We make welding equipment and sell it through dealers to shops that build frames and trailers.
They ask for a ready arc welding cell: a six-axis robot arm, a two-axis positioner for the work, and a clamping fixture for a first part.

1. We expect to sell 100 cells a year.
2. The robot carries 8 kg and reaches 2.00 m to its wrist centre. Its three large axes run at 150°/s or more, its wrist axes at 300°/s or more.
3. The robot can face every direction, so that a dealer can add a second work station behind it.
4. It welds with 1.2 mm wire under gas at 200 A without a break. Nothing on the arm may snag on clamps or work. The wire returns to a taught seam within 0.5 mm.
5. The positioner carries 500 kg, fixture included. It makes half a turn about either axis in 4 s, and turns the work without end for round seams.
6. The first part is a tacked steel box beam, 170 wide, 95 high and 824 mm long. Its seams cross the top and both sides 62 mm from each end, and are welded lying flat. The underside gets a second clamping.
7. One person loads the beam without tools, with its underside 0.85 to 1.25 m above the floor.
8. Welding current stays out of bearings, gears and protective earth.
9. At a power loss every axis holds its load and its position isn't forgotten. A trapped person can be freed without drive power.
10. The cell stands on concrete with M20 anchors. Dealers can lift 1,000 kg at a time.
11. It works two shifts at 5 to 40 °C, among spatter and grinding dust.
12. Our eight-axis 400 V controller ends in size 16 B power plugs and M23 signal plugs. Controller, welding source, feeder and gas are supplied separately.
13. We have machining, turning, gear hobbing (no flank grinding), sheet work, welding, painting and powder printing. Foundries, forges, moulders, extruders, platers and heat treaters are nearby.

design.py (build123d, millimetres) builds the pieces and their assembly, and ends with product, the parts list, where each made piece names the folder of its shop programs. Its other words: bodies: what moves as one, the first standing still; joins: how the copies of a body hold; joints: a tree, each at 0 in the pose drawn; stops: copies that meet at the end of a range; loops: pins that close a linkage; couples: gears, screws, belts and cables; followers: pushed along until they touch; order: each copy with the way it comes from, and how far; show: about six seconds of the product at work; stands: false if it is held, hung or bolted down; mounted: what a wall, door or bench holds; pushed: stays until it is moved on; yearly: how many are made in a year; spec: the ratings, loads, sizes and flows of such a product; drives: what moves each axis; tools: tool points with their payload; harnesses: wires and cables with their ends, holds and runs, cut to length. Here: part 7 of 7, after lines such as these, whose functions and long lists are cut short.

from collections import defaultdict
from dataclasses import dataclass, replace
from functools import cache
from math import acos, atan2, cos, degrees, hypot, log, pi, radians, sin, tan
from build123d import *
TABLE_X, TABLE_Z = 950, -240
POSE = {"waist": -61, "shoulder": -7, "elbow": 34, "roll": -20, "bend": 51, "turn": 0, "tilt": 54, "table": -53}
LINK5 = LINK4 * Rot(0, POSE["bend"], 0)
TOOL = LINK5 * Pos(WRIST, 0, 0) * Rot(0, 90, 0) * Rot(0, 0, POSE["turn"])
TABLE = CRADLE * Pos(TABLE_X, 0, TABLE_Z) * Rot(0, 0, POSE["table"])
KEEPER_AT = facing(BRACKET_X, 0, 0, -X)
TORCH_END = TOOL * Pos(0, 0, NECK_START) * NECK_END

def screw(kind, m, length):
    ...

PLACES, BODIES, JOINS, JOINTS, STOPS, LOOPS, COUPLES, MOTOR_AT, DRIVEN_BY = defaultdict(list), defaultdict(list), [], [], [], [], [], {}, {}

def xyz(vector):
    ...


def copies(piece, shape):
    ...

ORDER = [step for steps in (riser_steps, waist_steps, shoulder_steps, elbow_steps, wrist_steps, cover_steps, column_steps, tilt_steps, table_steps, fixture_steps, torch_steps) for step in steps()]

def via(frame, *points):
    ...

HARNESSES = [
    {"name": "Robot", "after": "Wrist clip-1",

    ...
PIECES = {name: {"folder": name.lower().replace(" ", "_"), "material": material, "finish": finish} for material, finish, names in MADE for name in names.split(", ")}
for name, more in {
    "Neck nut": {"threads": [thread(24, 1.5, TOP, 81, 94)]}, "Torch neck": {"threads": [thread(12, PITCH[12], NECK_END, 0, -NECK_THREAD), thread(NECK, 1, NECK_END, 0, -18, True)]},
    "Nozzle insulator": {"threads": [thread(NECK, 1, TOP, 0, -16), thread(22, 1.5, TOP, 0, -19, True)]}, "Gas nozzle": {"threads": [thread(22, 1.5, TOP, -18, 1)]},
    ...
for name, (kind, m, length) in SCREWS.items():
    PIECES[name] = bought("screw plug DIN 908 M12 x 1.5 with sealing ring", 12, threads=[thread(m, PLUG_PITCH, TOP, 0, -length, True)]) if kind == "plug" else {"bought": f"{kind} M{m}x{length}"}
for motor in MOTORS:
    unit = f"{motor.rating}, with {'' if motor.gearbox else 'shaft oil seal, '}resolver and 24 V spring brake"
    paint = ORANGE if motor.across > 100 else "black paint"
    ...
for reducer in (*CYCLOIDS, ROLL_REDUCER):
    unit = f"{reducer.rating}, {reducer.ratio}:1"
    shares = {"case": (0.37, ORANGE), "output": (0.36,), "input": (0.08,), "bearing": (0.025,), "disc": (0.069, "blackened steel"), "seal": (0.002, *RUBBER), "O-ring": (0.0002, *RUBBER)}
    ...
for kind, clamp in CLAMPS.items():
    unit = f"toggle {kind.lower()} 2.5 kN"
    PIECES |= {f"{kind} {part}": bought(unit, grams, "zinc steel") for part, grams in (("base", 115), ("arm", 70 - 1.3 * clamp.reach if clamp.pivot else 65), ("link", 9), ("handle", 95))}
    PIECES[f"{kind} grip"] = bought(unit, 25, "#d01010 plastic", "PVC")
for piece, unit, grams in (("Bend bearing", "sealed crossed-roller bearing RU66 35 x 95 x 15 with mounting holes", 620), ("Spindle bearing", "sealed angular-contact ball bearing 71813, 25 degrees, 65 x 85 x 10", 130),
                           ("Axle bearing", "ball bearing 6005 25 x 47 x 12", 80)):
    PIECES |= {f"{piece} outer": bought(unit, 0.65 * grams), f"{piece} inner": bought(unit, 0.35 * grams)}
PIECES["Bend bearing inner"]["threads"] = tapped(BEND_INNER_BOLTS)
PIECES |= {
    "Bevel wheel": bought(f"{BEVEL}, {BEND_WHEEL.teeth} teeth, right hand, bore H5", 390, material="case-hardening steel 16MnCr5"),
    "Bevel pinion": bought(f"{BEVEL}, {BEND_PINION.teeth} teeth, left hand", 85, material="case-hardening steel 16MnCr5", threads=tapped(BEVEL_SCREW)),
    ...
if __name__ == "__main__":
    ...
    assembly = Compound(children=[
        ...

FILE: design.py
        *copies("Screw M5x18", screw("ISO4762", 5, 18)),  # Screw M5x18
        *copies("Screw M5x20", screw("ISO4762", 5, 20)),  # Screw M5x20
        *copies("Screw M6x12", screw("ISO4762", 6, 12)),  # Screw M6x12
        *copies("Screw M6x14", screw("ISO4762", 6, 14)),  # Screw M6x14
        *copies("Screw M6x16", screw("ISO4762", 6, 16)),  # Screw M6x16
        *copies("Screw M6x18", screw("ISO4762", 6, 18)),  # Screw M6x18
        *copies("Screw M6x20", screw("ISO4762", 6, 20)),  # Screw M6x20
        *copies("Screw M6x25", screw("ISO4762", 6, 25)),  # Screw M6x25
        *copies("Screw M6x30", screw("ISO4762", 6, 30)),  # Screw M6x30
        *copies("Screw M6x55", screw("ISO4762", 6, 55)),  # Screw M6x55
        *copies("Screw M8x10", screw("ISO4762", 8, 10)),  # Screw M8x10
        *copies("Screw M8x12", screw("ISO4762", 8, 12)),  # Screw M8x12
        *copies("Screw M8x16", screw("ISO4762", 8, 16)),  # Screw M8x16
        *copies("Screw M8x20", screw("ISO4762", 8, 20)),  # Screw M8x20
        *copies("Screw M8x25", screw("ISO4762", 8, 25)),  # Screw M8x25
        *copies("Screw M8x30", screw("ISO4762", 8, 30)),  # Screw M8x30
        *copies("Screw M8x35", screw("ISO4762", 8, 35)),  # Screw M8x35
        *copies("Screw M10x20", screw("ISO4762", 10, 20)),  # Screw M10x20
        *copies("Screw M10x25", screw("ISO4762", 10, 25)),  # Screw M10x25
        *copies("Screw M10x30", screw("ISO4762", 10, 30)),  # Screw M10x30
        *copies("Screw M10x40", screw("ISO4762", 10, 40)),  # Screw M10x40
        *copies("Screw M12x30", screw("ISO4762", 12, 30)),  # Screw M12x30
        *copies("Screw M12x35", screw("ISO4762", 12, 35)),  # Screw M12x35
        *copies("Screw M12x40", screw("ISO4762", 12, 40)),  # Screw M12x40
        *copies("Screw M12x45", screw("ISO4762", 12, 45)),  # Screw M12x45
        *copies("Screw M16x50", screw("ISO4762", 16, 50)),  # Screw M16x50
        *copies("Screw M16x55", screw("ISO4762", 16, 55)),  # Screw M16x55
        *copies("Screw M16x60", screw("ISO4762", 16, 60)),  # Screw M16x60
        *copies("Oil plug", screw("plug", 12, 12)),  # Oil plug
    ])

# Torques in N m at the joint (rated, peak) and speeds in degrees a second
RATINGS = {"waist": (980, 2450, 175), "shoulder": (1370, 3400, 175), "elbow": (430, 1200, 175), "roll": (54, 100, 360), "bend": (45, 90, 360), "turn": (13, 30, 500),
           "tilt": (1790, 4900, 90), "table": (900, 2450, 150)}
# The taught program: the angles of the eight axes, seconds, and whether the arc burns
PROGRAM = [((-52, -14, 12, -20, 70, 0, 54, -53), 0.4, False),  # out of the fixture
           ((-56.8, 13.6, -5.7, -4.3, 109.1, -170, 0, 0), 1, False),  # the positioner lays the first seam flat
           ((-56.7, 15.6, 7.7, -4.5, 93.9, -170, 0, 0), 0.3, False),
           ((-56.5, 15, 9.7, -12.7, 95.9, -180, 5, 0), 0.5, True),
           ((-56.5, 14, 11.7, -20.6, 97.7, -190, 10, 0), 0.5, True),
           ((-60.7, 8.9, 0.2, -12.2, 107.4, -190, 0, 0), 0.3, False),
           ((-50.9, -1, 10.8, -0.1, 108.5, 210, 0, 180), 1.8, False),  # the table brings the second seam round
           ((-50.9, 1.5, 24.2, -0.1, 92.6, 210, 0, 180), 0.3, False),
           ((-50.9, 1.3, 23.2, 3.8, 90.8, 215, -8, 180), 0.5, True),
           ((-52.5, -2.3, 11.1, 3.5, 106.5, 215, -8, 180), 0.3, False),
           ((0, -20, 20, 0, 45, 0, 0, 180), 0.7, False)]  # home, clear of the loading side
SHOW = [{"move": {axis: round(angle - POSE[axis], 1) for axis, angle in zip(POSE, angles)}, "seconds": seconds, "steady": arc} for angles, seconds, arc in PROGRAM]
SHOW.append({"move": {joint["name"]: joint["range"][1] for joint in JOINTS if "holds_by" in joint}, "seconds": 0.8})  # the operator opens the clamps

product = {
    "name": "Arc welding robot with two-axis positioner",
    "yearly": 100,
    "pieces": PIECES,
    "bodies": dict(BODIES),
    "joins": JOINS,
    "joints": sorted(JOINTS, key=lambda joint: joint["name"] not in POSE),
    "stops": STOPS,
    "loops": LOOPS,
    "followers": [{"joint": "stop lever", "between": ["Stop lever-1", "Stop pin-1"], "pushed": True}],
    "couples": sorted(COUPLES, key=lambda c: (c["drive"] not in POSE, c["follows"].endswith("rotor"))),
    "drives": [{"joint": axis, "by": DRIVEN_BY[axis], "rated": rated, "peak": peak, "speed": speed, "brake": True} for axis, (rated, peak, speed) in RATINGS.items()],
    "tools": [{"on": "Spindle-1", "at": xyz((TOOL * Pos(0, 0, 100)).position), "payload_kg": 8}, {"on": "Faceplate-1", "at": xyz((TABLE * Pos(0, 0, -TABLE_Z)).position), "payload_kg": 500}],
    "harnesses": HARNESSES,
    "order": ORDER,
    "show": SHOW,
    "stands": False,  # both feet are anchored to the floor with M20 anchors, which are the builder's
    "mounted": ["Riser floor-1", "Foot plate-1"],
    "spec": {"grams": 1_500_000,  # estimated: robot 276 kg, positioner 850 kg, riser 170 kg, fixture with work 200 kg
             "flows": [{"of": "shielding gas", "bar": 0.2, "in": via(LINK5 * KEEPER_AT, (0, 0, 19))[0], "out": via(TORCH_END, (6.5, 0, 49))[0], "bore": 2}]},
}
